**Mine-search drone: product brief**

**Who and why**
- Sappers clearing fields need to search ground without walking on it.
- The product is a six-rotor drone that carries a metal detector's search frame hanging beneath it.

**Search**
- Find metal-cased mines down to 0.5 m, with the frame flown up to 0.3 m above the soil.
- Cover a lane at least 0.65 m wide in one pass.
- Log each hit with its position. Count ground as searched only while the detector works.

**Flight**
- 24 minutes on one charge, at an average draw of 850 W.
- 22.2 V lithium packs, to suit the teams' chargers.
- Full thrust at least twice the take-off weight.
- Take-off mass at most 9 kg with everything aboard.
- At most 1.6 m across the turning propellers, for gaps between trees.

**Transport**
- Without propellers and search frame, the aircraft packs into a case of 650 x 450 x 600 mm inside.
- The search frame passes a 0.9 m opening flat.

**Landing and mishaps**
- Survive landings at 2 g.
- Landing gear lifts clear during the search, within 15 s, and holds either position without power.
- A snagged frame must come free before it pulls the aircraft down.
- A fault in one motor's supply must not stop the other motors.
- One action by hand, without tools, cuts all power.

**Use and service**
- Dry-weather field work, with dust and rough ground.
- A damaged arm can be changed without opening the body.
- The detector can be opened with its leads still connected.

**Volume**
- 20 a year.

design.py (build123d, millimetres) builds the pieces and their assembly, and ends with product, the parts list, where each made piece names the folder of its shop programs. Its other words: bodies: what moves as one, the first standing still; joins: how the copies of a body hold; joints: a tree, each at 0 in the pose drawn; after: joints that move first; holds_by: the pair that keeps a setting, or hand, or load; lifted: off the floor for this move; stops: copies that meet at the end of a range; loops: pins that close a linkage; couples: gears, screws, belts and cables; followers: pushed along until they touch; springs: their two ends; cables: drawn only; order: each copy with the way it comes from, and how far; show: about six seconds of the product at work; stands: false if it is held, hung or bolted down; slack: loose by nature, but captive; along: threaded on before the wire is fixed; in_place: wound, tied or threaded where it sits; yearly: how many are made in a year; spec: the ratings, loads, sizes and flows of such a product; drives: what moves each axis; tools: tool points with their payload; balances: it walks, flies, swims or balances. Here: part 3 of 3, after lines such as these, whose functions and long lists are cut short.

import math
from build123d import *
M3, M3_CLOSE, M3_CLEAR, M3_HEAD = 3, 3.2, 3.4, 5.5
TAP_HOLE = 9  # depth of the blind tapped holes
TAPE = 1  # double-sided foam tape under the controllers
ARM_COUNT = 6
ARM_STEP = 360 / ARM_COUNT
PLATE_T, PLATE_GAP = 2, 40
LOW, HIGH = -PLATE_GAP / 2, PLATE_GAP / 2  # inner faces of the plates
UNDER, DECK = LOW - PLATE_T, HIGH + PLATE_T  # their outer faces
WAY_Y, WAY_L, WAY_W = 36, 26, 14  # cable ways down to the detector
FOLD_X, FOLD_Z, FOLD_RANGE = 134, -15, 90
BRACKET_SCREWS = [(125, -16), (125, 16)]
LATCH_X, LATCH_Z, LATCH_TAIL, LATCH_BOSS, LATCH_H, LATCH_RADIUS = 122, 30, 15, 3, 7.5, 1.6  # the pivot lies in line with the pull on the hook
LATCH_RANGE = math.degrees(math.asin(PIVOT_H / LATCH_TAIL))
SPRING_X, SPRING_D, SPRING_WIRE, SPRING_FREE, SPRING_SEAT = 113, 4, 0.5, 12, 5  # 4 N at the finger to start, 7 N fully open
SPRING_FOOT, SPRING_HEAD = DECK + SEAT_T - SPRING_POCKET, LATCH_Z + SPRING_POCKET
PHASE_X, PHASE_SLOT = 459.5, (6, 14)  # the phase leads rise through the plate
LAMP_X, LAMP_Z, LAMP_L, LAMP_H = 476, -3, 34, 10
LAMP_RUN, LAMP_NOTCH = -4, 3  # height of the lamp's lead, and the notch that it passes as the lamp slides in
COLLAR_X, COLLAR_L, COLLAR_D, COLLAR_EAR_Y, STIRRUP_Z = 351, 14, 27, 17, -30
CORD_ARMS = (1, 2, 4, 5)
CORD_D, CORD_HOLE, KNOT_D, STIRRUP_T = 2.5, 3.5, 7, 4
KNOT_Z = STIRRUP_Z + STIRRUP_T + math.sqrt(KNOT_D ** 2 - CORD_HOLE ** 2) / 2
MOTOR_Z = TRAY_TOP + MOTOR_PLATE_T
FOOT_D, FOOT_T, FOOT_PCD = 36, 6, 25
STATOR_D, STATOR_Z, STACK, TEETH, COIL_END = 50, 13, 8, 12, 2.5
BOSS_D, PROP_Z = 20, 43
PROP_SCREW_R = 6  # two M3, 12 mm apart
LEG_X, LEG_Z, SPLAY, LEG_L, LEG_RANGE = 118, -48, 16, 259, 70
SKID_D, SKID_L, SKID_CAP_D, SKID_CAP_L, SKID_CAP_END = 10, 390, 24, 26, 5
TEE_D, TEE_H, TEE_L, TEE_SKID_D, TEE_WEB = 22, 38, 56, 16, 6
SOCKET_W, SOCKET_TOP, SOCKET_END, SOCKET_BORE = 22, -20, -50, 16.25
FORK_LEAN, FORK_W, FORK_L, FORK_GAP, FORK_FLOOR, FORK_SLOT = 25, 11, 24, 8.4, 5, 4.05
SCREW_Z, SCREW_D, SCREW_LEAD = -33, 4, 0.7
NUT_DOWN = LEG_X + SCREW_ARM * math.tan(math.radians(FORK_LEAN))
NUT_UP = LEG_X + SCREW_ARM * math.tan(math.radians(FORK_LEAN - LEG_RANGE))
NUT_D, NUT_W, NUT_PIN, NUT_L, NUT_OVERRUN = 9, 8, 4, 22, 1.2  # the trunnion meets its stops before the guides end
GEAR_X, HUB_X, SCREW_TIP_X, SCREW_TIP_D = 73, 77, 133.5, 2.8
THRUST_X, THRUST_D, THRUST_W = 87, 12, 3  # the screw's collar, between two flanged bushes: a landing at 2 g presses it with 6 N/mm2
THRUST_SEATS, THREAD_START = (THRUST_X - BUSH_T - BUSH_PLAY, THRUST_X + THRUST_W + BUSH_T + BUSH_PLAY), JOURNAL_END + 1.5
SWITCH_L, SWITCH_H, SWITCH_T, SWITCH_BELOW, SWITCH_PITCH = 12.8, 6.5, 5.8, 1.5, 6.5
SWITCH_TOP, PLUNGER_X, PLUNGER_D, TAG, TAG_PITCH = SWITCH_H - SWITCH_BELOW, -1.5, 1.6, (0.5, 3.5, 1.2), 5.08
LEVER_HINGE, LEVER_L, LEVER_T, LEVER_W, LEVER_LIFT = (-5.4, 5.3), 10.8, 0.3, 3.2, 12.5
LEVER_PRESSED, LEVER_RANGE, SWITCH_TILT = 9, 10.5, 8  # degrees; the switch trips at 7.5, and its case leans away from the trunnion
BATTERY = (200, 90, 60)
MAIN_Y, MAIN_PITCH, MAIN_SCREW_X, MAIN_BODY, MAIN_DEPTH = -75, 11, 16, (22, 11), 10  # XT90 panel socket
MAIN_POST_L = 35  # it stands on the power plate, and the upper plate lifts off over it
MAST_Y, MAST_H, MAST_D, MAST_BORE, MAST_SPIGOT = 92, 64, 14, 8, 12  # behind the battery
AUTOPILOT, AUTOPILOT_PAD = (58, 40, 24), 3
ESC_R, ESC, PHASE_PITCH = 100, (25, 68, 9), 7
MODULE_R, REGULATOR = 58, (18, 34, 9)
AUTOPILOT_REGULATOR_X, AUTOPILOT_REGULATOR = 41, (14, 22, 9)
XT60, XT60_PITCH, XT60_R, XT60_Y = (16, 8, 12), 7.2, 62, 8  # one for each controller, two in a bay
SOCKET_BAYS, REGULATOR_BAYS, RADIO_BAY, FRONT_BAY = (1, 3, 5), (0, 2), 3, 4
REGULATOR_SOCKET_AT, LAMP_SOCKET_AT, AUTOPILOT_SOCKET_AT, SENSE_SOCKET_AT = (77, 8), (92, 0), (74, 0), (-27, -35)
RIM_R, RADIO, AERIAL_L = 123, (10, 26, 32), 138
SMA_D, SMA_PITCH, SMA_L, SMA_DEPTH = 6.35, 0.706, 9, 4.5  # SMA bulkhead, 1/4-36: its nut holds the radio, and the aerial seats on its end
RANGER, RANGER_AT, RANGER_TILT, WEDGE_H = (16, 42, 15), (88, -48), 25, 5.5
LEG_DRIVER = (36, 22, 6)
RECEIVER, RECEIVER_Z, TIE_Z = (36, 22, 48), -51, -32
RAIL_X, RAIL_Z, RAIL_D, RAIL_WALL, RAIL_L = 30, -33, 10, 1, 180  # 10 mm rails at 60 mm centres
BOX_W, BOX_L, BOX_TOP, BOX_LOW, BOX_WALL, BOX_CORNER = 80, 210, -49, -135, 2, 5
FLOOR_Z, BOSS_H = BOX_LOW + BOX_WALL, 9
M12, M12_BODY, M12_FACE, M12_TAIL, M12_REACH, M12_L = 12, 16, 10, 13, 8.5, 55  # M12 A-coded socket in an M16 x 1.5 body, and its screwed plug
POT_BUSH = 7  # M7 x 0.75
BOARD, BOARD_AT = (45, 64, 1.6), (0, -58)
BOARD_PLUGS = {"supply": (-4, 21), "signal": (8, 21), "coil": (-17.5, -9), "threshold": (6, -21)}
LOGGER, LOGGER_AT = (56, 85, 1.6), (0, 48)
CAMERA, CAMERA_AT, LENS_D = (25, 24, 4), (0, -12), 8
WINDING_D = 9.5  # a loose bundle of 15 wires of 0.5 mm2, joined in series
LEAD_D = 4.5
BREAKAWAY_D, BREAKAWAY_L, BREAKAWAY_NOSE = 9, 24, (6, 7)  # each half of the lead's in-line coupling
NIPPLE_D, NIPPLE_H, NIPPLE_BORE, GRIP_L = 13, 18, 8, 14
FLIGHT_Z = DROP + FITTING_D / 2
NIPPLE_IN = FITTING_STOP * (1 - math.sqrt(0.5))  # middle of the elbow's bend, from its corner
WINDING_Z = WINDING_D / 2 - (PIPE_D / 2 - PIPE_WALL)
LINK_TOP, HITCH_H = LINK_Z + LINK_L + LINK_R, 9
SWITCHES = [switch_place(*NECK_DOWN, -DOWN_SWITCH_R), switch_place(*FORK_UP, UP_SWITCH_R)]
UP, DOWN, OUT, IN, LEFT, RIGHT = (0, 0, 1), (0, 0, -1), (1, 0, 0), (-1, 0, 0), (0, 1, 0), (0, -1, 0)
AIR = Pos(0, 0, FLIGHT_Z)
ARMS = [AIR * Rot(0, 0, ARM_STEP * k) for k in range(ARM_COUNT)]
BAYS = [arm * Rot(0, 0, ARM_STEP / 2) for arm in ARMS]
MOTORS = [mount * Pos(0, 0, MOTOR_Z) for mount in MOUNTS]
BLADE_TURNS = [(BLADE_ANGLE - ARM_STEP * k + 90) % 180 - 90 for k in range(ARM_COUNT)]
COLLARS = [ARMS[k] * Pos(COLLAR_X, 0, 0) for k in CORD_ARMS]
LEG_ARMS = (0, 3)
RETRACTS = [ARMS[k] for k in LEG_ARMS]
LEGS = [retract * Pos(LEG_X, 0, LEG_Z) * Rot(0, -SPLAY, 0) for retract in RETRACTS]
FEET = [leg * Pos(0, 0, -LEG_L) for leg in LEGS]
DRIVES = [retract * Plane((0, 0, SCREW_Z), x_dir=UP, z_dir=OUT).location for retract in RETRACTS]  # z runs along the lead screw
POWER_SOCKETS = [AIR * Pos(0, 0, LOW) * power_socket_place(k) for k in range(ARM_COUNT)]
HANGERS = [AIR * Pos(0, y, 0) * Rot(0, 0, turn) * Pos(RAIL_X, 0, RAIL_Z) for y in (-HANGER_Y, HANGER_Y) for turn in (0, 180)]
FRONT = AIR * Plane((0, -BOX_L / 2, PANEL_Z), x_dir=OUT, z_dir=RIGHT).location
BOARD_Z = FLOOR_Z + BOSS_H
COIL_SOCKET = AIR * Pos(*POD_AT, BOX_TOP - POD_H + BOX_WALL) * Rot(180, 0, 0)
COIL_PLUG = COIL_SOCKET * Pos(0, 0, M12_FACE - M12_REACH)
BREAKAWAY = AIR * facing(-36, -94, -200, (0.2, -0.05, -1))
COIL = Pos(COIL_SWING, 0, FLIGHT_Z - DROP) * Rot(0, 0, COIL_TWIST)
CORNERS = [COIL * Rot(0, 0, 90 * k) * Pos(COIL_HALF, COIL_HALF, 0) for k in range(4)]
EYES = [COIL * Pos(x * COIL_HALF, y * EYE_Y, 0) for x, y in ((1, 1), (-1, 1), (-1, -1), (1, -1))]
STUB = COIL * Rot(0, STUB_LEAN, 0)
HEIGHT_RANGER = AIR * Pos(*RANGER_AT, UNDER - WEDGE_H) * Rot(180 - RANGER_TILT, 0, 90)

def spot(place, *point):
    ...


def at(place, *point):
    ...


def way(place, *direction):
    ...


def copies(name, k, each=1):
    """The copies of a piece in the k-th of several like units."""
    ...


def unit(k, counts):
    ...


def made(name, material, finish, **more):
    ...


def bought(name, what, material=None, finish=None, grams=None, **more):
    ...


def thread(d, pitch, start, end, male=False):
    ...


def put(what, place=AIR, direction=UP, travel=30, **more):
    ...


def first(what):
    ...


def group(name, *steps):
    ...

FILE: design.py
def lead(d, finish, *corners, bodies=("hub",)):
    """A cable along straight runs between corners, which it rounds with three diameters and a little more. bodies: the one that holds each corner; the last holds the rest."""
    held = [bodies[min(i, len(bodies) - 1)] for i in range(len(corners))]
    runs = [(b - a).normalized() for a, b in zip(corners, corners[1:])]
    through = [(held[0], corners[0], runs[0])]
    for body, corner, before, after in zip(held[1:], corners[1:], runs, runs[1:]):
        radius, half = 3.15 * d, math.radians(before.get_angle(after)) / 2
        reach = radius * math.tan(half)
        crown = [(body, corner + (after - before).normalized() * radius * (1 / math.cos(half) - 1), (before + after).normalized())] if half > 0.4 else []
        through += [(body, corner - before * reach, before), *crown, (body, corner + after * reach, after)]
    through.append((held[-1], corners[-1], runs[-1]))
    kept = [stop for i, stop in enumerate(through) if i == 0 or (stop[1] - through[i - 1][1]).length > 0.3]
    return {"d": d, "finish": finish, "through": [[body, [round(v, 2) for v in point], [round(v, 4) for v in run]] for body, point, run in kept]}


def arch(d, finish, start, end, level, *over):
    """A lead that rises from start to a height in the hub, and comes down on end."""
    top = FLIGHT_Z + level
    return lead(d, finish, start, *[Vector(p.X, p.Y, top) for p in (start, *over, end)], end)


def hub(*point):
    return spot(AIR, *point)


def board_plug(name, z=0.0):
    return hub(BOARD_AT[0] + BOARD_PLUGS[name][0], BOARD_AT[1] + BOARD_PLUGS[name][1], BOARD_Z + BOARD[2] + z)


RED, BLACK, GREY, CORD = "#b02024 plastic", "black plastic", "grey plastic", "#d8d4c8 plastic"
ESC_Z = LOW + TAPE + ESC[2] / 2
MODULE_TOP, AUTOPILOT_TOP, PLUG_TOP = LOW + REGULATOR[2], LOW + AUTOPILOT_PAD + AUTOPILOT[2], LOW + XT60[2] + 7
PHASE_Z, UNDER_RUN, HEADER_Z = 3.5, UNDER - 3.5, BOARD_Z + LOGGER[2] + 8.5
BALANCE_LOOP = [(-16, 0, 54), (-16, 11, 54), (-16, 11, 32), (-44, 11, 32), (-44, 11, 54), (-44, 0, 54)]  # the charger's lead, its plug parked on the pack: along, out from its side, and height
PHASE_WAVES = [(44, 22), (6, -9), (-22, 18), (-42, PHASE_Z)]  # along the controller, and height


def arm_leads(k):
    """A fold draws 27 mm of each phase lead and 19 of the lamp's: the first lie in two waves over their controller, the second zigzags in the tube."""
    arm, bay, body, end = ARMS[k], BAYS[k], f"arm {k + 1}", ESC[1] / 2
    leads = []
    for i in (-1, 0, 1):
        r, y = ESC_R + i * PHASE_PITCH, 2.8 * i
        meet = (r - y * math.sin(math.radians(ARM_STEP / 2))) / math.cos(math.radians(ARM_STEP / 2))
        leads.append(lead(2.5, RED, spot(bay, r, end, ESC_Z), spot(bay, r, end + 10, ESC_Z), *[spot(bay, r, along, z) for along, z in PHASE_WAVES], spot(arm, meet, y, PHASE_Z),
                          spot(arm, PHASE_X, y, PHASE_Z), spot(arm, PHASE_X, y, MOTOR_Z + STATOR_Z - COIL_END), bodies=("hub",) * (3 + len(PHASE_WAVES)) + (body,)))
    zigzag = [spot(arm, 170 + 22 * i, 6 * (-1) ** i * (0 < i < 11), LAMP_RUN) for i in range(12)]
    leads.append(lead(2, BLACK, spot(arm, *LAMP_SOCKET_AT, LOW), spot(arm, *LAMP_SOCKET_AT, LAMP_RUN), *zigzag, spot(arm, LAMP_X - LAMP_L / 2, 0, LAMP_RUN), bodies=("hub",) * 2 + (body,)))
    for pole, finish, level, turn in ((-1, RED, 10.5, 46.5), (1, BLACK, 14.5, 51)):
        pin = (POWER_SOCKETS[k], -pole * XT60_PITCH / 2, 0)  # plus is the outer one
        leads.append(lead(3.5, finish, spot(*pin, PLUG_TOP - LOW), spot(*pin, level - LOW), spot(bay, 74, -turn, level), spot(bay, ESC_R + 5 * pole, -turn, ESC_Z), spot(bay, ESC_R + 5 * pole, -end, ESC_Z)))
    leads.append(lead(1.5, GREY, spot(bay, ESC_R - ESC[0] / 2, -24, ESC_Z), spot(bay, 80, -24, ESC_Z), spot(bay, 80, -24, 17), spot(bay, 14, 0, 17), spot(bay, 14, 0, AUTOPILOT_TOP)))
    return leads


def retract_leads(k):
    place, end = RETRACTS[k], LEG_DRIVER[0] / 2
    leads = [lead(1.5, finish, spot(place, GEAR_X - 26.5, 0, SCREW_Z + tag), spot(place, 41, 0, SCREW_Z + tag), spot(place, 35, y, UNDER_RUN), spot(place, end, y, UNDER_RUN)) for finish, tag, y in ((RED, 4, -1), (BLACK, -4, -5))]
    for switch_at, y, low in zip(SWITCHES, (8, 4), (-62, -54)):
        tag = place * switch_at
        leads.append(lead(1.5, GREY, spot(tag, 0, -SWITCH_BELOW - TAG[1], 0), spot(tag, 0, -SWITCH_BELOW - 9, 0), spot(place, 80, y, low), spot(place, 44, y, low), spot(place, 44, y, UNDER_RUN), spot(place, end, y, UNDER_RUN)))
    return leads


def down_the_way(d, finish, start, level, x, y, *onward):
    """From a port in the hub, down through one of the cable ways."""
    return lead(d, finish, start, Vector(start.X, start.Y, FLIGHT_Z + level), hub(x, y, level), *onward)


def service_loop(x, over, back, *onward):
    """Under the lid a lead runs to the box's back and returns: the box comes down 120 mm with all plugged in."""
    return [hub(x, WAY_Y, over), hub(x, BOX_L / 2 - 6, over), hub(x, BOX_L / 2 - 6, back), *onward]


def cord(k):
    return lead(CORD_D, CORD, spot(COLLARS[k], 0, 0, KNOT_Z + KNOT_D / 2), spot(COLLARS[k], 0, 0, STIRRUP_Z - 3), spot(EYES[k], 0, 0, LINK_TOP + HITCH_H), bodies=(f"arm {CORD_ARMS[k] + 1}",) * 2 + ("coil",))


def hanging_lead(bodies, points, runs):
    return {"d": LEAD_D, "finish": "#5a554c plastic", "through": [[body, [round(v, 2) for v in point], [round(v, 4) for v in run]] for body, point, run in zip(bodies, points, runs)]}


def coil_pigtail():
    return hanging_lead(["hub"] * 3, [spot(COIL_PLUG, 0, 0, M12_L - 12), spot(COIL_PLUG, 0, 0, M12_L), spot(BREAKAWAY, 0, 0, -BREAKAWAY_L)], [DOWN, DOWN, way(BREAKAWAY, *UP)])


def coil_lead():
    """It hangs in loose waves, a tenth longer than its straight run."""
    start, end = spot(BREAKAWAY, 0, 0, BREAKAWAY_L), spot(CORNERS[0], -NIPPLE_IN, -NIPPLE_IN, WINDING_Z + WINDING_D / 2)
    waves = [(-5, -115, 1495), (30, -90, 1320), (75, 20, 1170), (160, 115, 995), (100, 50, 855), (155, -10, 710), (195, 60, 510), (300, 230, 295), (410, 340, 125)]
    points = [start, *map(Vector, waves), end + Vector(0, 0, NIPPLE_H + GRIP_L + 5), end]
    runs = [way(BREAKAWAY, *UP), *[(b - a).normalized() for a, b in zip(points, points[2:-1])], DOWN, DOWN]
    return hanging_lead(["hub"] + ["coil"] * len(points), points, runs)


TWELVE, FIVE = (BAYS[k] * Pos(MODULE_R, 0, MODULE_TOP) for k in REGULATOR_BAYS)
FLIGHT_FIVE, CARRIER_TOP = AIR * Pos(AUTOPILOT_REGULATOR_X, 0, LOW + AUTOPILOT_REGULATOR[2]), LOW + AUTOPILOT_PAD + 10
RECEIVER_PORT, RANGER_PORT = (-SOCKET_W / 2 - 12, -RECEIVER[1] / 2, RECEIVER_Z + 6), spot(HEIGHT_RANGER, 0, RANGER[1] / 2, RANGER[2] / 2)

ARM_COPIES = {"Arm root": 1, "Lead grommet": 1, "Arm tube": 1, "Tube bolt": 1, "Mount shell": 1, "Mount cap": 1, "Cap insert": 4, "Cap screw": 4, "Motor plate": 1, "Plate insert": 4, "Plate screw": 4, "Lamp": 1,
              "Motor base": 1, "Motor screw": 4, "Stator core": 1, "Stator winding": 1}
COLLAR_COPIES = {"Cord collar": 1, "Collar screw": 1, "Collar nut": 1, "Stopper knot": 1}
ROTOR_COPIES = {"Magnet ring": 1, "Motor bell": 1, "Spinner": 1, "Propeller screw": 2}
LEG_COPIES = {"Trunnion": 1, "Leg pin": 1, "Strut": 1, "Strut pin": 1, "Tee": 1, "Tee bolt": 1, "Tee nut": 1, "Skid": 1, "Skid cap": 2}
SCREW_COPIES = {"Gear shaft": 1, "Lead screw": 1, "Drive grub screw": 1}
COIL_COPIES = {"Splice elbow": 1, "Cord grip": 1, "Elbow": 3, "Side pipe": 2, "Half pipe": 6, "Pipe tee": 3, "Stub pipe": 1, "Search winding": 1, "Cord eye": 4, "Weak link": 4, "Hitch knot": 4, "Tape band": 6}
PROPELLERS = [f"{('Anticlockwise', 'Clockwise')[k % 2]} propeller-{k // 2 + 1}" for k in range(ARM_COUNT)]
SWING = 10
BRACKETS = [f"Root bracket-{CORD_ARMS.index(k) + 1}" if k in CORD_ARMS else f"Leg bracket-{LEG_ARMS.index(k) + 1}" for k in range(ARM_COUNT)]
# The arms fold only for the carrying case, with the propellers off and the aircraft on its side: folded, they reach past the skids.
FOLD_ON_LEG = 76.7  # arms 1 and 4 come to rest on the legs
MOTOR_PARTS = ["Motor base", "Stator core", "Stator winding", "Magnet ring", "Motor bell"]
NUT_TRAVEL = NUT_DOWN - NUT_UP
SIX, TWO = range(ARM_COUNT), range(2)


def pin_steps(joint, k, travel):
    """The clip that is fitted first is the pin's head."""
    near, far = copies(f"{joint} clip", k, 2)
    return [group(f"{joint} pin {k + 1}", first(f"{joint} pin-{k + 1}"), put(near, ARMS[k], OUT, 10)), put(f"@{joint} pin {k + 1}", ARMS[k], LEFT, travel), put(far, ARMS[k], OUT, 10)]

def arm_steps(k):
    arm, n = ARMS[k], k + 1
    collar_n = CORD_ARMS.index(k) + 1 if k in CORD_ARMS else None
    return [
        group(f"motor {n}", first(f"Motor plate-{n}"), put([f"{part}-{n}" for part in MOTOR_PARTS], travel=10), put(copies("Motor screw", k, 4), direction=DOWN, travel=12)),
        group(f"mount {n}", first(f"Mount shell-{n}"), put(copies("Cap insert", k, 4) + copies("Plate insert", k, 4), travel=10), put(f"Lamp-{n}", arm, LEFT, 55)),
        group(f"arm {n}", first(f"Arm root-{n}"), put(f"Lead grommet-{n}", arm, IN, 15), put(f"Arm tube-{n}", arm, OUT, 35), put(f"Tube bolt-{n}", travel=10),
              *([put(f"Cord collar-{collar_n}", arm, OUT, 100), put(f"Collar screw-{collar_n}", travel=20), put(f"Collar nut-{collar_n}", direction=DOWN, travel=10)] if collar_n else []),
              put(f"@mount {n}", arm, OUT, 100), put(f"Mount cap-{n}"), put(copies("Cap screw", k, 4), travel=20), put(f"@motor {n}", travel=15), put(copies("Plate screw", k, 4), travel=35)),
        put(f"@arm {n}", arm, OUT, 20), *pin_steps("Fold", k, 45)]


def latch_steps(k):
    n = k + 1
    return [group(f"latch {n}", first(f"Latch seat-{n}"), put(copies("Seat dowel", k, 2), direction=DOWN, travel=10), put(f"Latch spring-{n}", travel=12), put(f"Latch-{n}", travel=15), *pin_steps("Latch", k, 25)),
            put(f"@latch {n}", travel=15), put(copies("Seat screw", k, 2), travel=15)]


def retract_steps(k):
    place, n = RETRACTS[k], k + 1
    return [
        group(f"drive {n}", first(f"Lead screw-{n}"), put(f"Thrust bush-{2 * k + 1}", place, IN, 15), put(f"Thrust bush-{2 * k + 2}", place, OUT, 50), put(f"Drive nut-{n}", place, OUT, 15),
              put([f"Gear motor-{n}", f"Gear shaft-{n}"], place, IN, 15), put(f"Drive grub screw-{n}", DRIVES[k], LEFT, 6), put(f"Trunnion-{n}", place * Rot(0, FORK_LEAN, 0), DOWN, 20), put(f"Leg pin-{n}", place, LEFT, 30)),
        group(f"right case {n}", first(f"Right retract case-{n}"), put(f"Pivot bush-{2 * k + 2}", place, LEFT, 15)),
        group(f"retract {n}", first(f"Left retract case-{n}"), put(f"Pivot bush-{2 * k + 1}", place, RIGHT, 15), put(f"@drive {n}", place, RIGHT),
              *[put([f"{part}-{2 * k + i}" for part in ("End switch", "Switch tags", "Switch lever")], place, RIGHT, 25) for i in (1, 2)],
              put(f"@right case {n}", place, RIGHT, 20), put(copies("Case bolt", k, 2), place, LEFT, 35), put(copies("Case nut", k, 2), place, RIGHT, 10), put(copies("Case insert", k, 2), travel=10)),
        put(f"@retract {n}", direction=DOWN), put(copies("Ear screw", k, 2), direction=DOWN, travel=20), put(copies("Case screw", k, 2), travel=12)]


def leg_steps(k):
    leg, n = LEGS[k], k + 1
    return [put(f"Strut-{n}", leg, DOWN, 35), put(f"Strut pin-{n}", leg, LEFT, 25),
            group(f"foot {n}", first(f"Tee-{n}"), put(f"Skid-{n}", leg, LEFT, (SKID_L + TEE_L) / 2 + 5), put(f"Skid cap-{2 * k + 1}", leg, LEFT), put(f"Skid cap-{2 * k + 2}", leg, RIGHT)),
            put(f"@foot {n}", leg, DOWN, 35), put(f"Tee bolt-{n}", leg, LEFT, 35), put(f"Tee nut-{n}", leg, RIGHT, 10)]


def coil_side_steps(n, side, elbows, eyes, pipes):
    return group(f"coil side {n}", first(f"Side pipe-{n}"), put(f"Cord eye-{eyes[0]}", COIL, LEFT, 45), put(f"Cord eye-{eyes[1]}", COIL, RIGHT, 45), put(elbows[0], COIL, LEFT), put(elbows[1], COIL, RIGHT),
                 put([f"Half pipe-{i}" for i in pipes], COIL, (-side, 0, 0)))


def each(name, count):
    return copies(name, 0, count)


NYLON, BLACK_NYLON, ALUMINIUM, ANODISED, LAMINATE, WHITE = "PA12", "black plastic", "aluminium 6061-T6", "black anodised", "phenolic laminate", "white plastic"
RED_ANODISED, HARD_STEEL = "#8e1c22 anodised", "stainless steel 420"
MOTOR = "brushless outrunner motor 5008, 340 KV, 22.2 V, 25 A, 550 W, balanced, shaft 4"
GEAR_MOTOR = "micro metal gear motor N20, 12 V, 200 rpm"
END_SWITCH = "subminiature microswitch with lever, 13 x 6, 3 A, PCB"
POT = "rotary potentiometer 16 mm, 50k linear, shaft 15, M7"
COUPLING = "in-line break-away connector, 2 poles, 250 V, 4 A, sealed, its detent lets go at 15 N"
# Each machine screw that has no lock nut is set with thread locker, which isn't listed as a join
SCREWS = {"ISO7380 M3x6": ["Hanger screw"], "ISO7380 M3x8": ["Spacer screw", "Bracket screw", "Case screw", "Lid screw", "Fence screw", "Post screw"], "ISO7380 M3x12": ["Seat screw"], "ISO4762 M3x6": ["Tube bolt"],
          "ISO4762 M3x8": ["Plate screw", "Motor screw"], "ISO4762 M3x12": ["Cap screw", "Mast screw"], "ISO4762 M3x16": ["Collar screw", "Ear screw", "Socket screw"], "ISO4762 M3x20": ["Propeller screw", "Pinch screw"],
          "ISO4762 M3x30": ["Case bolt", "Tee bolt"], "ISO4026 M2.5x3": ["Drive grub screw"], "TAPPING 2.9x9.5": ["Panel screw", "Board screw"], "TAPPING 2.2x6.5": ["Logger screw"]}
HARDWARE = {"ISO10511 M3": ["Collar nut", "Case nut", "Tee nut", "Deck nut", "Pinch nut"], "DIN6799 3.2": ["Fold clip", "Latch clip"],
            "INSERT M3x5.7": ["Cap insert", "Plate insert", "Case insert", "Hanger insert", "Lid insert", "Fence insert"], "ISO2338 3x10": ["Seat dowel"], "ISO2338 3x22": ["Strut pin"], "ISO2338 5x26": ["Leg pin"]}
BRACKET_THREADS = [thread(M3, 0.5, (x - FOLD_X, y, z - FOLD_Z), (x - FOLD_X, y, z - FOLD_Z + deep)) for x, y in BRACKET_SCREWS for z, deep in ((LOW, 7), (HIGH, -7))]
FOOT_THREADS = [thread(M3, 0.5, *[at(Rot(0, 0, turn), FOOT_PCD / 2, 0, z) for z in (0, FOOT_T)]) for turn in range(45, 360, 90)]

product = {
    "name": "Mine-search hexacopter with a hanging detector coil",
    "yearly": 20,
    "pieces": {
        **made("Power plate", "FR4", "black plastic"), **made("Upper plate", ALUMINIUM, ANODISED),
        **made("Root bracket", ALUMINIUM, ANODISED, threads=BRACKET_THREADS), **made("Leg bracket", ALUMINIUM, ANODISED, threads=BRACKET_THREADS),
        **made("Arm root", ALUMINIUM, ANODISED), **made("Latch seat", ALUMINIUM, ANODISED), **made("Latch", "aluminium 7075-T6", RED_ANODISED), **made("Latch spring", "stainless steel 304", "stainless steel"),
        **made("Fold pin", HARD_STEEL, "stainless steel"), **made("Latch pin", HARD_STEEL, "stainless steel"),
        **made("Arm tube", ALUMINIUM, ANODISED), **made("Mount shell", NYLON, BLACK_NYLON), **made("Mount cap", NYLON, BLACK_NYLON), **made("Motor plate", LAMINATE, "#1c1c1e plastic"), **made("Cord collar", NYLON, "light grey plastic"),
        **made("Spinner", ALUMINIUM, ANODISED), **made("Battery fence", NYLON, BLACK_NYLON),
        **made("Left retract case", NYLON, BLACK_NYLON), **made("Right retract case", NYLON, BLACK_NYLON), **made("Trunnion", "aluminium 7075-T6", ANODISED),
        **made("Lead screw", "alloy steel 42CrMo4", "blackened steel", threads=[thread(SCREW_D, SCREW_LEAD, (0, 0, THREAD_START - HUB_X), (0, 0, SCREW_TIP_X - 1 - HUB_X), True)]),
        **made("Drive nut", "brass C360", "brass", threads=[thread(SCREW_D, SCREW_LEAD, (-NUT_D / 2, 0, 0), (NUT_D / 2, 0, 0))]),
        **made("Strut", ALUMINIUM, ANODISED), **made("Skid", "aluminium 7075-T6", ANODISED), **made("Tee", NYLON, BLACK_NYLON),
        **made("Controller pad", "foam", "white foam"), **made("Autopilot pad", "foam", "black foam"), **made("Battery pad", "rubber EPDM", "black rubber"), **made("Mast", NYLON, BLACK_NYLON), **made("Rangefinder wedge", NYLON, BLACK_NYLON),
        **made("Rail hanger", NYLON, BLACK_NYLON), **made("Rail", ALUMINIUM, ANODISED), **made("Detector box", NYLON, "#9a9492 plastic"), **made("Box lid", NYLON, "#9a9492 plastic"), **made("Front panel", LAMINATE, "black plastic"),
        **made("Detector board", "FR4", "green plastic"),
        **made("Splice elbow", NYLON, WHITE), **made("Side pipe", "PVC", WHITE), **made("Half pipe", "PVC", WHITE), **made("Stub pipe", "PVC", WHITE), **made("Cord eye", NYLON, WHITE),
        **{name: {"bought": size, "finish": "blackened steel"} for size, names in SCREWS.items() for name in names},
        **{name: {"bought": size} for size, names in HARDWARE.items() for name in names},
        **bought("Spacer", "aluminium round spacer M3 x 40, threaded, outside 6", "aluminium", ANODISED, 2.4, threads=[thread(M3, 0.5, (0, 0, 0), (0, 0, PLATE_GAP))]),
        **bought("Socket post", "aluminium round spacer M3 x 35, threaded, outside 6", "aluminium", ANODISED, 2.1, threads=[thread(M3, 0.5, (0, 0, 0), (0, 0, MAIN_POST_L))]),
        **bought("Pivot bush", "flanged plain bush 5 x 7 x 5, flange 11, plastic", "filled pa6 with solid lubricant", "dark grey plastic", 0.22),
        **bought("Thrust bush", "flanged plain bush 8 x 10 x 5.5, flange 15, plastic", "filled pa6 with solid lubricant", "dark grey plastic", 0.37),
        **bought("Motor base", MOTOR, "aluminium", RED_ANODISED, 27, threads=FOOT_THREADS),
        **bought("Motor bell", MOTOR, "aluminium and steel", ANODISED, 30, threads=[thread(M3, 0.5, (x, 0, PROP_Z), (x, 0, PROP_Z - TAP_HOLE)) for x in (-PROP_SCREW_R, PROP_SCREW_R)]),
        **bought("Stator core", MOTOR, "electrical steel", "dark grey paint", 48), **bought("Stator winding", MOTOR, "copper", "copper", 36), **bought("Magnet ring", MOTOR, "steel with neodymium magnets", "black paint", 33),
        **bought("Anticlockwise propeller", "propeller 18 x 5.5 inch, CCW, 4 mm bore, 2 x M3 at 12 mm", "carbon fibre", "#1c1c1e plastic", 32),
        **bought("Clockwise propeller", "propeller 18 x 5.5 inch, CW, 4 mm bore, 2 x M3 at 12 mm", "carbon fibre", "#1c1c1e plastic", 32),
        **bought("Lamp", "LED navigation lamp, red, 24 V 0.5 W", "polycarbonate", "#a01e2a plastic", 9),
        **bought("Gear motor", GEAR_MOTOR, "steel", "zinc steel", 8.5), **bought("Gear shaft", GEAR_MOTOR, "steel", "steel", 1.5),
        **bought("End switch", END_SWITCH, "pbt", "black plastic", 0.45), **bought("Switch lever", END_SWITCH, "stainless steel 301", "stainless steel", 0.1), **bought("Switch tags", END_SWITCH, "brass", "silver-plated", 0.066),
        **bought("Lead grommet", "rubber sleeve grommet for a 15 mm hole, 10 long", "rubber EPDM", "black rubber", 0.7),
        **bought("Cord grip", "strain-relief grommet for 4.5 mm cable", "PVC", "light grey plastic", 1.2),
        **bought("Skid cap", "rubber skid end cap for 10 mm tube", "rubber", "black rubber", 10),
        **bought("Receiver", "long-range radio control receiver in its case, 5 V 0.5 W", "ABS", "#4a5054 plastic", 32),
        **bought("Receiver tie", "nylon tie band 4.8 wide, 220 N", "pa66", "light grey plastic", 1.3, flexible=True), **bought("Leg tie", "nylon tie band 4.8 wide, 220 N", "pa66", "light grey plastic", 0.9, flexible=True),
        **bought("Speed controller", "brushless three-phase speed controller 40 A, 22.2 V, sleeved, with 3.5 mm bullet sockets", "circuit board", "black plastic", 28),
        **bought("Power socket", "XT60 board socket, 60 A", "nylon", "yellow plastic", 3.5), **bought("Power plug", "XT60 cable plug, 60 A", "nylon", "yellow plastic", 3.5),
        **bought("Main socket", "XT90 panel socket, 90 A, 180 A peak", "nylon", "black plastic", 11), **bought("Main plug", "XT90-S anti-spark cable plug, 90 A, 180 A peak", "nylon", "#7a1c20 plastic", 8),
        **bought("Detector regulator", "step-down regulator module 22.2 V to 12 V 3 A, fused", "circuit board", "blue plastic", 12), **bought("Logic regulator", "step-down regulator module 22.2 V to 5 V 5 A, fused", "circuit board", "blue plastic", 12),
        **bought("Autopilot regulator", "step-down regulator module 22.2 V to 5 V 3 A, fused", "circuit board", "blue plastic", 6),
        **bought("Autopilot", "autopilot with three inertial units and barometer on a small carrier, two supply inputs, battery voltage and current inputs, 5 V 2.5 W", "aluminium", "orange paint", 58),
        **bought("Retract driver", "two-channel retract controller with latching end-switch inputs and a current limit, 12 V 1 A", "circuit board", "black plastic", 8),
        **bought("Telemetry radio", "telemetry radio 915 MHz, 5 V 0.5 W, SMA", "ABS", "black plastic", 14, threads=[thread(SMA_D, SMA_PITCH, (0, 0, -1), (0, 0, -SMA_L), True)]),
        **bought("Radio nut", "thin panel nut 1/4-36, hexagon 7.9, 1.8 thick, brass", "brass", "brass", 0.39, threads=[thread(SMA_D, SMA_PITCH, (0, 0, 0), (0, 0, 1.8))]),
        **bought("Aerial", "rod aerial 915 MHz, SMA", "rubber", "#30343a plastic", 12, threads=[thread(SMA_D, SMA_PITCH, (0, 0, 0), (0, 0, -SMA_DEPTH))]),
        **bought("Rangefinder", "laser rangefinder module, 12 m, 5 V 0.6 W", "ABS", "black plastic", 8),
        **bought("Satellite receiver", "GNSS receiver with compass and arming button, 5 V 0.5 W", "ABS", "black plastic", 42),
        **bought("Battery", "lithium polymer battery pack 6S 22.2 V 22 Ah 25C, with balance lead, and protection and thermistor for charging", "pouch cells", "#18243c plastic", 2490),
        **bought("Battery strap", "hook-and-loop battery strap 20 x 400", "fabric", "black fabric", 8),
        **bought("Logger", "single-board computer Raspberry Pi 4, 5 V 4 W", "circuit board", "green plastic", 50), **bought("Camera", "camera module 8 MP, 3.3 V", "circuit board", "green plastic", 3),
        **bought("Threshold pot", POT, "steel", "zinc steel", 5, threads=[thread(POT_BUSH, 0.75, (0, 0, 0), (0, 0, 6.5), True)]), **bought("Pot shaft", POT, "aluminium", "aluminium", 1),
        **bought("Pot nut", "panel nut M7 x 0.75", "steel", "zinc steel", 0.7, threads=[thread(POT_BUSH, 0.75, (0, 0, 0), (0, 0, 2))]), **bought("Knob", "control knob 15 x 12, push-on, 6 mm shaft", "ABS", "black plastic", 2),
        **bought("Coil socket", "circular connector M12 A, 3 pins, panel, rear mount, 250 V, 4 A", "brass, nickel plated", "nickel", 19.7,
                 threads=[thread(M12_BODY, 1.5, (0, 0, 0), (0, 0, M12_FACE), True), thread(M12, 1, (0, 0, 1), (0, 0, M12_FACE))]),
        **bought("Coil socket nut", "panel nut M16 x 1.5", "brass, nickel plated", "nickel", 2.8, threads=[thread(M12_BODY, 1.5, (0, 0, 0), (0, 0, 3))]),
        **bought("Coil plug", "circular cable plug M12 A, 3 pins, straight, 250 V, 4 A", "pa66", "black plastic", 22.7, threads=[thread(M12, 1, (0, 0, 0), (0, 0, M12_REACH), True)]),
        **bought("Break-away socket", COUPLING, "pa66", "#5a554c plastic", 3), **bought("Break-away plug", COUPLING, "pa66", "#5a554c plastic", 3),
        **bought("Elbow", "conduit elbow 20 mm, solvent weld", "PVC", WHITE, 18), **bought("Pipe tee", "conduit tee 20 mm, solvent weld", "PVC", WHITE, 26),
        **bought("Search winding", "hook-up wire 0.5 mm2, 45 m, as a coil of 15 turns", "copper in PVC", GREY, 400),
        **bought("Weak link", "break-away loop of elastic silicone cord 2.5 mm, Shore 60, its clasp opens at 20 N", "silicone", "#303034 plastic", 0.8), **bought("Tape band", "self-amalgamating tape 24 mm", "rubber", WHITE, 1.6),
        # The knots are tied in the cords' own ends, and aren't bought apart from them
        **bought("Stopper knot", "stopper knot in polyester cord 2.5 mm", "polyester", CORD, 0.2), **bought("Hitch knot", "hitch in polyester cord 2.5 mm", "polyester", CORD, 0.3),
    },
    "bodies": {
        "hub": ["Power plate-1"],
        **{f"arm {k + 1}": unit(k, ARM_COPIES) + (unit(CORD_ARMS.index(k), COLLAR_COPIES) if k in CORD_ARMS else []) for k in SIX},
        **{f"rotor {k + 1}": unit(k, ROTOR_COPIES) + [PROPELLERS[k]] for k in SIX},
        **{f"latch {k + 1}": copies("Latch", k) for k in SIX},
        "leg 1": unit(0, LEG_COPIES) + ["Receiver-1", "Receiver tie-1"], "leg 2": unit(1, LEG_COPIES) + ["Leg tie-1"],
        **{f"lead screw {k + 1}": unit(k, SCREW_COPIES) for k in TWO},
        **{f"drive nut {k + 1}": copies("Drive nut", k) for k in TWO},
        **{f"switch lever {k + 1}": copies("Switch lever", k) for k in range(4)},
        "knob": ["Pot shaft-1", "Knob-1"],
        "coil": unit(0, COIL_COPIES),
    },
    "joins": [
        *[[a, b, "press"] for k in SIX for a, b in (
            (f"Lead grommet-{k + 1}", f"Arm root-{k + 1}"), *[(copy, f"Latch seat-{k + 1}") for copy in copies("Seat dowel", k, 2)],
            *[(copy, f"Mount shell-{k + 1}") for copy in copies("Cap insert", k, 4) + copies("Plate insert", k, 4)])],
        *[[f"{a}-{k + 1}", f"{b}-{k + 1}", "glue"] for k in SIX for a, b in (("Arm tube", "Arm root"), ("Lamp", "Mount shell"), ("Speed controller", "Controller pad"))],
        *[[copy, f"{joint} pin-{k + 1}", "snap"] for joint in ("Fold", "Latch") for k in SIX for copy in copies(f"{joint} clip", k, 2)],
        *[[f"Cord collar-{i + 1}", f"Arm tube-{k + 1}", "clamp"] for i, k in enumerate(CORD_ARMS)],
        *[[copy, "Power plate-1", "glue"] for copy in each("Controller pad", 6) + ["Rangefinder wedge-1", "Rangefinder-2", "Detector regulator-1", "Logic regulator-1", "Autopilot regulator-1", "Autopilot pad-1", "Retract driver-1"]],
        *[[copy, "Power plate-1", "solder"] for copy in each("Power socket", ARM_COUNT)],
        *[[f"Power plug-{k + 1}", f"Power socket-{k + 1}", "press"] for k in SIX],
        *[[copy, f"Battery fence-{k + 1}", "press"] for k in TWO for copy in copies("Fence insert", k, 2)],
        ["Autopilot-1", "Autopilot pad-1", "glue"], ["Rangefinder-1", "Rangefinder wedge-1", "glue"], ["Satellite receiver-1", "Mast-1", "glue"], ["Main plug-1", "Main socket-1", "press"],
        *[[copy, "Upper plate-1", "glue"] for copy in each("Battery pad", 2)],
        *[[copy, held, "tie"] for copy in each("Battery strap", 2) for held in ("Battery-1", "Upper plate-1")],
        *[[f"{a}-{k + 1}", f"{b}-{k + 1}", how] for k in TWO for a, b, how in (("Leg pin", "Trunnion", "press"), ("Strut pin", "Trunnion", "press"), ("Strut", "Trunnion", "glue"), ("Skid", "Tee", "glue"))],
        *[[f"{name}-{2 * k + i}", f"{hand} retract case-{k + 1}", "press"] for name in ("Case insert", "Pivot bush") for k in TWO for i, hand in ((1, "Left"), (2, "Right"))],
        *[[copy, f"Left retract case-{k + 1}", "glue"] for k in TWO for copy in copies("End switch", k, 2)],
        *[[copy, f"Skid-{k + 1}", "press"] for k in TWO for copy in copies("Skid cap", k, 2)],
        ["Receiver-1", "Trunnion-1", "glue"], ["Receiver tie-1", "Receiver-1", "tie"], ["Leg tie-1", "Trunnion-2", "tie"],
        *[[f"Hanger insert-{n}", f"Rail hanger-{n}", "press"] for n in (1, 2, 3, 4)], *[[f"Rail hanger-{k + 1}", f"Rail-{k % 2 + 1}", "clamp"] for k in range(4)],
        *[[copy, "Box lid-1", "press"] for copy in each("Lid insert", 4)],
        ["Camera-1", "Detector box-1", "glue"], ["Knob-1", "Pot shaft-1", "press"],
        *[[corner, held, "glue"] for corner, side, half in (("Splice elbow-1", 1, 1), ("Elbow-1", 2, 3), ("Elbow-2", 2, 4), ("Elbow-3", 1, 2)) for held in (f"Side pipe-{side}", f"Half pipe-{half}")],
        *[[f"Pipe tee-{tee}", f"Half pipe-{n}", "glue"] for tee, pipes in ((1, (1, 3, 5)), (2, (2, 4, 6)), (3, (5, 6))) for n in pipes],
        ["Stub pipe-1", "Pipe tee-3", "glue"], ["Search winding-1", "Splice elbow-1", "glue"], ["Cord grip-1", "Splice elbow-1", "glue"],
        *[[f"Cord eye-{n}", f"Side pipe-{side}", "glue"] for n, side in ((1, 1), (2, 2), (3, 2), (4, 1))],
        *[[f"{a}-{n}", f"{b}-{n}", how] for n in (1, 2, 3, 4) for a, b, how in (("Weak link", "Cord eye", "linked"), ("Hitch knot", "Weak link", "tie"), ("Stopper knot", "Cord collar", "rests"))],
        *[[f"Tape band-{n + 1}", held, "tie"] for n, held in enumerate(each("Side pipe", 2) + each("Half pipe", 4))],
    ],
    "joints": [
        *[{"name": f"latch {k + 1}", "type": "hinge", "on": "hub", "moves": f"latch {k + 1}", "at": at(ARMS[k], LATCH_X, 0, LATCH_Z), "axis": way(ARMS[k], *RIGHT), "range": [0, LATCH_RANGE]} for k in SIX],
        *[{"name": f"fold {k + 1}", "type": "hinge", "on": "hub", "moves": f"arm {k + 1}", "at": at(ARMS[k], FOLD_X, 0, FOLD_Z), "axis": way(ARMS[k], *LEFT), "range": [0, FOLD_RANGE if k in CORD_ARMS else FOLD_ON_LEG],
           "after": {f"latch {k + 1}": LATCH_RANGE, f"rotor {k + 1}": -BLADE_TURNS[k]}, "holds_by": [f"Latch-{k + 1}", f"Arm root-{k + 1}"], "lifted": True} for k in SIX],
        *[{"name": f"rotor {k + 1}", "type": "hinge", "on": f"arm {k + 1}", "moves": f"rotor {k + 1}", "at": at(MOTORS[k], 0, 0, 0), "axis": list(UP)} for k in SIX],
        *[{"name": f"leg {k + 1}", "type": "hinge", "on": "hub", "moves": f"leg {k + 1}", "at": at(LEGS[k], 0, 0, 0), "axis": way(RETRACTS[k], *RIGHT), "range": [0, LEG_RANGE]} for k in TWO],
        *[{"name": f"drive nut {k + 1}", "type": "slide", "on": "hub", "moves": f"drive nut {k + 1}", "at": at(RETRACTS[k], NUT_DOWN, 0, SCREW_Z), "axis": way(RETRACTS[k], *IN), "range": [0, NUT_TRAVEL]} for k in TWO],
        *[{"name": f"lead screw {k + 1}", "type": "hinge", "on": "hub", "moves": f"lead screw {k + 1}", "at": at(DRIVES[k], 0, 0, THRUST_X), "axis": way(RETRACTS[k], *OUT)} for k in TWO],
        *[{"name": f"switch lever {2 * k + i + 1}", "type": "hinge", "on": "hub", "moves": f"switch lever {2 * k + i + 1}", "at": at(RETRACTS[k] * place, *LEVER_HINGE, 0), "axis": way(RETRACTS[k] * place, *DOWN),
           "range": [-drawn, LEVER_RANGE - drawn]} for k in TWO for i, (place, drawn) in enumerate(zip(SWITCHES, (LEVER_PRESSED, 0)))],
        {"name": "threshold", "type": "hinge", "on": "hub", "moves": "knob", "at": at(FRONT, 0, 0, 0), "axis": list(RIGHT), "range": [-150, 150], "holds_by": ["Pot shaft-1", "Threshold pot-1"]},
        {"name": "swing", "type": "ball", "on": "hub", "moves": "coil", "at": at(AIR, 0, 0, STIRRUP_Z), "axis": list(UP), "range": [-SWING, SWING], "slack": True},
    ],
    "stops": [
        *[{"joint": f"latch {k + 1}", "at": angle, "between": [f"Latch-{k + 1}", f"{stop}-{k + 1}"]} for k in SIX for angle, stop in ((0, "Arm root"), (LATCH_RANGE, "Latch seat"))],
        *[{"joint": f"fold {k + 1}", "at": 0, "between": [f"Arm root-{k + 1}", BRACKETS[k]]} for k in SIX],
        *[{"joint": f"fold {k + 1}", "at": FOLD_RANGE, "between": [f"Arm root-{k + 1}", BRACKETS[k]]} for k in CORD_ARMS],
        *[{"joint": f"leg {k + 1}", "at": angle, "between": [f"Trunnion-{k + 1}", f"Right retract case-{k + 1}"]} for k in TWO for angle in (0, LEG_RANGE)],
        *[{"joint": f"fold {3 * k + 1}", "at": FOLD_ON_LEG, "between": [f"Mount shell-{3 * k + 1}", f"Tee-{k + 1}"]} for k in TWO],
    ],
    "loops": [{"type": "slot", "between": [f"leg {k + 1}", f"drive nut {k + 1}"], "at": at(RETRACTS[k], NUT_DOWN, 0, SCREW_Z), "axis": way(RETRACTS[k], *LEFT), "along": way(RETRACTS[k] * Rot(0, FORK_LEAN, 0), *UP)} for k in TWO],
    "couples": [{"follows": f"lead screw {k + 1}", "drive": f"drive nut {k + 1}", "ratio": 360 / SCREW_LEAD, "between": [f"Lead screw-{k + 1}", f"Drive nut-{k + 1}"]} for k in TWO],
    "followers": [{"joint": f"switch lever {k + 1}", "between": [f"Switch lever-{k + 1}", f"Trunnion-{k // 2 + 1}"], "toward": -1} for k in range(4)],
    "springs": [{"copy": f"Latch spring-{k + 1}", "from": ["hub", at(ARMS[k], SPRING_X, 0, SPRING_FOOT)], "to": [f"latch {k + 1}", at(ARMS[k], SPRING_X, 0, SPRING_HEAD)]} for k in SIX],
    "drives": [
        *[{"joint": f"rotor {k + 1}", "by": [f"Motor base-{k + 1}", f"Motor bell-{k + 1}"], "rated": 0.45, "peak": 0.7, "speed": 36000, "brake": False} for k in SIX],
        *[{"joint": f"leg {k + 1}", "by": [f"Gear motor-{k + 1}", f"Gear shaft-{k + 1}"], "rated": 0.5, "peak": 2, "speed": 7, "brake": False} for k in TWO],
    ],
    "tools": [{"on": "Pipe tee-3", "at": at(COIL, 0, 0, 0), "payload_kg": 0.6}],  # on top of the frame's own 1 kg
    "balances": True,
    "stands": False,
    # Rails and leads
    # 22.2 V, 42 A hovering and 150 A for seconds at full thrust: battery, XT90-S plug (pulling it cuts every drive, but no hand may reach for it until the propellers stand still), 6 mm2 leads, power plate with its shunt. Each branch has a fuse of its own;
    #   none is common to all, and the pack's protection acts only on the charger, so that no single fault stops all rotors. The plate sends the pack's voltage and current to the autopilot, which flies home at 20% of the charge.
    # 12 V 3 A, from the detector regulator: detector board (70 mA, pulses of 2 A and 215 V through the coil lead) and retract driver (each gear motor 0.2 A; when an end switch trips, the driver eases the leg onto its stop, and stays off until the next command).
    # 5 V 3 A, from the autopilot regulator: the autopilot alone. It feeds and reads the satellite receiver with the arming button, both radios and both rangefinders,
    #   and sends the throttle to each controller, the command to the retract driver and the position to the logger. A guarded switch on the pilot's transmitter makes it stop all six motors.
    # 5 V 5 A, from the logic regulator: logger, and the autopilot's stand-by input. The logger reads the camera and the detector's two lines, a hit and a working coil; ground counts as searched only while the coil works.
    "cables": [
        *[cable for k in SIX for cable in arm_leads(k)],
        *[cable for k in TWO for cable in retract_leads(k)],
        *[lead(5.5, finish, hub(x, MAIN_Y, DECK + 26), hub(x, MAIN_Y, DECK + 48), hub(x, -BATTERY[1] / 2, DECK + 48)) for x, finish in ((-MAIN_PITCH / 2, RED), (MAIN_PITCH / 2, BLACK))],
        *[lead(5.5, finish, hub(x, MAIN_Y, DECK - MAIN_DEPTH), hub(x, MAIN_Y, LOW)) for x, finish in ((-MAIN_PITCH / 2, RED), (MAIN_PITCH / 2, BLACK))],
        *[arch(2.5, RED, spot(BAYS[k], *REGULATOR_SOCKET_AT, LOW), spot(BAYS[k], MODULE_R, 13, MODULE_TOP), -2) for k in REGULATOR_BAYS],
        lead(3, "light grey plastic", *[hub(x, -BATTERY[1] / 2 - out, DECK + z) for x, out, z in BALANCE_LOOP]),
        arch(2, RED, hub(*AUTOPILOT_SOCKET_AT, LOW), spot(FLIGHT_FIVE, 4, 0, 0), -2),
        arch(2, RED, spot(FLIGHT_FIVE, -2, 0, 0), hub(24, 0, CARRIER_TOP), 1),
        arch(2, RED, spot(FIVE, -4, 4, 0), hub(-24, 6, CARRIER_TOP), 3),
        arch(1.5, GREY, hub(*SENSE_SOCKET_AT, LOW), hub(-24, -14, CARRIER_TOP), 0),
        down_the_way(2, RED, spot(FIVE, 0, -12, 0), 1, -9, WAY_Y, *service_loop(-9, -62, -80, hub(-24.5, 17, -80), hub(-24.5, 17, HEADER_Z))),
        down_the_way(2, RED, spot(TWELVE, 4, 0, 0), 4, 9, WAY_Y, *service_loop(9, -62, -78, board_plug("supply", 45), board_plug("supply"))),
        down_the_way(2, RED, spot(TWELVE, -4, 4, 0), 7.5, 4, WAY_Y + 2, hub(4, WAY_Y + 2, UNDER_RUN), hub(4, LEG_DRIVER[1] / 2, UNDER_RUN)),
        down_the_way(1.5, GREY, hub(-4, 9, AUTOPILOT_TOP), 13, -4, WAY_Y, *service_loop(-4, -62, -85, hub(-24.5, 25, -85), hub(-24.5, 25, HEADER_Z))),
        down_the_way(1.5, GREY, hub(-4, -9, AUTOPILOT_TOP), 13, -4, -WAY_Y, hub(-4, -WAY_Y, UNDER_RUN), hub(-4, -LEG_DRIVER[1] / 2, UNDER_RUN)),
        down_the_way(1.5, GREY, hub(-8, -5, AUTOPILOT_TOP), 13, -8, -WAY_Y, hub(-8, -WAY_Y, UNDER_RUN), hub(8, RANGER_AT[1], UNDER_RUN), hub(44, RANGER_AT[1], UNDER_RUN), RANGER_PORT - Vector(10, 0, 0), RANGER_PORT),
        lead(1.5, GREY, hub(4, -9, AUTOPILOT_TOP), hub(4, -9, 13), hub(6, -WAY_Y, 13), hub(6, -WAY_Y, UNDER_RUN), hub(44, -WAY_Y, UNDER_RUN), hub(80, -22, LEG_Z), spot(LEGS[0], -4, -22, 0), spot(LEGS[0], RECEIVER_PORT[0], -22, RECEIVER_PORT[2]), spot(LEGS[0], *RECEIVER_PORT),
             bodies=("hub",) * 7 + ("leg 1",)),
        arch(1.5, GREY, spot(BAYS[FRONT_BAY], RIM_R - 3, 16, LOW + RANGER[0]), hub(8, -4, AUTOPILOT_TOP), 13, hub(22, -60, 0)),
        lead(1.5, GREY, spot(BAYS[RADIO_BAY], RIM_R - RADIO[0] / 2, 8, 8), spot(BAYS[RADIO_BAY], 92, 8, 8), spot(BAYS[RADIO_BAY], 70, 16, 6), hub(-34, -12, 13), hub(-16, 0, 13), hub(-16, 0, AUTOPILOT_TOP)),
        lead(2, BLACK, hub(0, MAST_Y, DECK + MAST_H), hub(0, MAST_Y, 6), hub(-20, 64, 6), hub(-20, 30, 13), hub(-8, 4, 13), hub(-8, 4, AUTOPILOT_TOP)),
        *[lead(1.5, finish, spot(COIL_SOCKET, x, 0, -M12_TAIL), spot(COIL_SOCKET, x, 0, -18), spot(COIL_SOCKET, 26, x, -18), board_plug("coil", 60) + Vector(x, 0, 0), board_plug("coil") + Vector(0, x / 2, 0)) for x, finish in ((-2.75, RED), (2.75, BLACK))],
        lead(1.5, GREY, spot(FRONT, 0, -15, -2), spot(FRONT, 0, -21, -2), spot(FRONT, 3, -21, -14), board_plug("threshold", 16), board_plug("threshold")),
        lead(1.5, GREY, board_plug("signal"), board_plug("signal", 25), hub(-24.5, 43, HEADER_Z + 16), hub(-24.5, 43, HEADER_Z)),
        lead(0.3, "white plastic", hub(0, CAMERA_AT[1] + 8, FLOOR_Z + CAMERA[2]), hub(0, CAMERA_AT[1] + 8, BOARD_Z + 8), hub(0, 14, BOARD_Z + 8), hub(0, 14, BOARD_Z + LOGGER[2])),
        *[cord(k) for k in range(4)],
        coil_pigtail(), coil_lead(),
    ],
    "order": [
        first("Power plate-1"),
        put(each("Power socket", ARM_COUNT)),
        put(BRACKETS + each("Spacer", 12) + each("Socket post", 2)),
        put(each("Bracket screw", 8) + each("Spacer screw", 12) + each("Post screw", 2), direction=DOWN, travel=12),
        put("Main socket-1"),  # its leads are soldered into the power plate now, while all is open
        *[step for k in TWO for step in retract_steps(k)],
        *[group(f"hanger {k + 1}", first(f"Rail hanger-{k + 1}"), put(f"Hanger insert-{k + 1}", travel=10), put(f"Pinch screw-{k + 1}", HANGERS[k], OUT, 25), put(f"Pinch nut-{k + 1}", HANGERS[k], IN, 10)) for k in range(4)],
        *[put(f"@hanger {k + 1}", direction=DOWN) for k in range(4)],
        put(each("Hanger screw", 4), travel=12),
        put(["Retract driver-1", "Rangefinder wedge-1"], direction=DOWN), put("Rangefinder-1", HEIGHT_RANGER),
        *[step for k in SIX for step in arm_steps(k)],
        put(each("Controller pad", ARM_COUNT) + ["Autopilot pad-1", "Detector regulator-1", "Logic regulator-1", "Autopilot regulator-1", "Rangefinder-2", "Telemetry radio-1"], travel=45),
        put(each("Speed controller", ARM_COUNT) + each("Power plug", ARM_COUNT) + ["Autopilot-1"], travel=45),
        put("Radio nut-1", direction=DOWN, travel=10), put("Aerial-1", direction=DOWN),
        *[group(f"fence {k + 1}", first(f"Battery fence-{k + 1}"), put(copies("Fence insert", k, 2), direction=DOWN, travel=10)) for k in TWO],
        group("deck", first("Upper plate-1"), put(each("Battery pad", 2) + ["Mast-1"], travel=15), put("@fence 1", travel=15), put("@fence 2", travel=15), put(each("Mast screw", 2), travel=15),
              put(each("Deck nut", 2) + each("Fence screw", 4), direction=DOWN, travel=10), put("Satellite receiver-1")),
        put("@deck"),
        put(copies("Spacer screw", 1, 12) + each("Socket screw", 2), travel=20),
        *[step for k in SIX for step in latch_steps(k)],
        *[step for k in TWO for step in leg_steps(k)],
        put("Receiver-1", LEGS[0], RIGHT),
        {"put": ["Receiver tie-1", "Leg tie-1"], "in_place": "tied"},
        group("panel", first("Front panel-1"), put(["Threshold pot-1", "Pot shaft-1"], direction=LEFT, travel=20), put("Pot nut-1", direction=RIGHT, travel=20), put("Knob-1", direction=RIGHT, travel=15)),
        group("lid", first("Box lid-1"), put(copies("Lid insert", 0, 2), direction=OUT, travel=10), put(copies("Lid insert", 1, 2), direction=IN, travel=10)),
        put("@lid", direction=DOWN, travel=40),
        put(each("Rail", 2), direction=RIGHT, travel=RAIL_L + 20),
        group("detector", first("Detector box-1"), put(["Camera-1", "Detector board-1", "Logger-1", "Coil socket-1"], travel=90), put(each("Board screw", 4) + each("Logger screw", 4), travel=90),
              put("Coil socket nut-1", direction=DOWN, travel=15), put("@panel", direction=RIGHT, travel=15), put(each("Panel screw", 4), direction=RIGHT, travel=15)),
        put("@detector", direction=DOWN, travel=40),
        put(copies("Lid screw", 0, 2), direction=OUT, travel=12), put(copies("Lid screw", 1, 2), direction=IN, travel=12),
        coil_side_steps(1, 1, ("Splice elbow-1", "Elbow-3"), (1, 4), (1, 2)),
        coil_side_steps(2, -1, ("Elbow-1", "Elbow-2"), (2, 3), (3, 4)),
        group("coil", first("Pipe tee-3"), put("Stub pipe-1", STUB), put("Half pipe-5", COIL, LEFT), put("Half pipe-6", COIL, RIGHT), put("Pipe tee-1", COIL, LEFT), put("Pipe tee-2", COIL, RIGHT),
              put("@coil side 1", COIL, OUT), put("@coil side 2", COIL, IN), {"put": ["Search winding-1"], "in_place": "threaded"}, put("Cord grip-1", travel=15), {"put": each("Tape band", 6), "in_place": "wound"}, {"put": each("Weak link", 4), "in_place": "tied"}),
        put("@coil", direction=RIGHT, travel=200),
        {"put": each("Stopper knot", 4) + each("Hitch knot", 4), "in_place": "tied"},
        put("Coil plug-1", direction=DOWN, travel=15),
        put(["Break-away socket-1", "Break-away plug-1"], BREAKAWAY),
        put("Battery-1", travel=40),
        {"put": each("Battery strap", 2), "in_place": "tied"},
        put(PROPELLERS, travel=15), put(each("Spinner", ARM_COUNT), travel=15), put(each("Propeller screw", 12), travel=25),
        put("Main plug-1", travel=15),
    ],
    "show": [{"move": {**{f"rotor {k + 1}": (-1) ** k * 1080 * (i + 1) for k in SIX}, **move}, "seconds": 1.5, "steady": True} for i, move in enumerate((
        {"leg 1": LEG_RANGE, "leg 2": LEG_RANGE}, {"swing.tilt": 4, "swing.turn": 8}, {"swing.tilt": -2, "swing.lean": 3, "swing.turn": -8}, {"swing.tilt": 0, "swing.lean": 0, "swing.turn": 0, "leg 1": 0, "leg 2": 0}))],
    "spec": {"grams": 7800, "volts": 22.2, "watts": 850, "run_hours": 0.4,
             "loads": [{"on": "Motor base-2", "newtons": 30, "way": list(UP), "at": at(MOTORS[1], 0, 0, 0)},  # full thrust: over twice the weight
                       {"on": "Skid-1", "newtons": 80, "way": list(UP), "at": at(FEET[0], 0, 0, 0)},  # a landing at 2 g
                       {"on": "Cord collar-1", "newtons": 20, "way": list(DOWN), "at": at(COLLARS[0], 0, 0, STIRRUP_Z)}]},  # a snagged frame, until the weak link opens
}
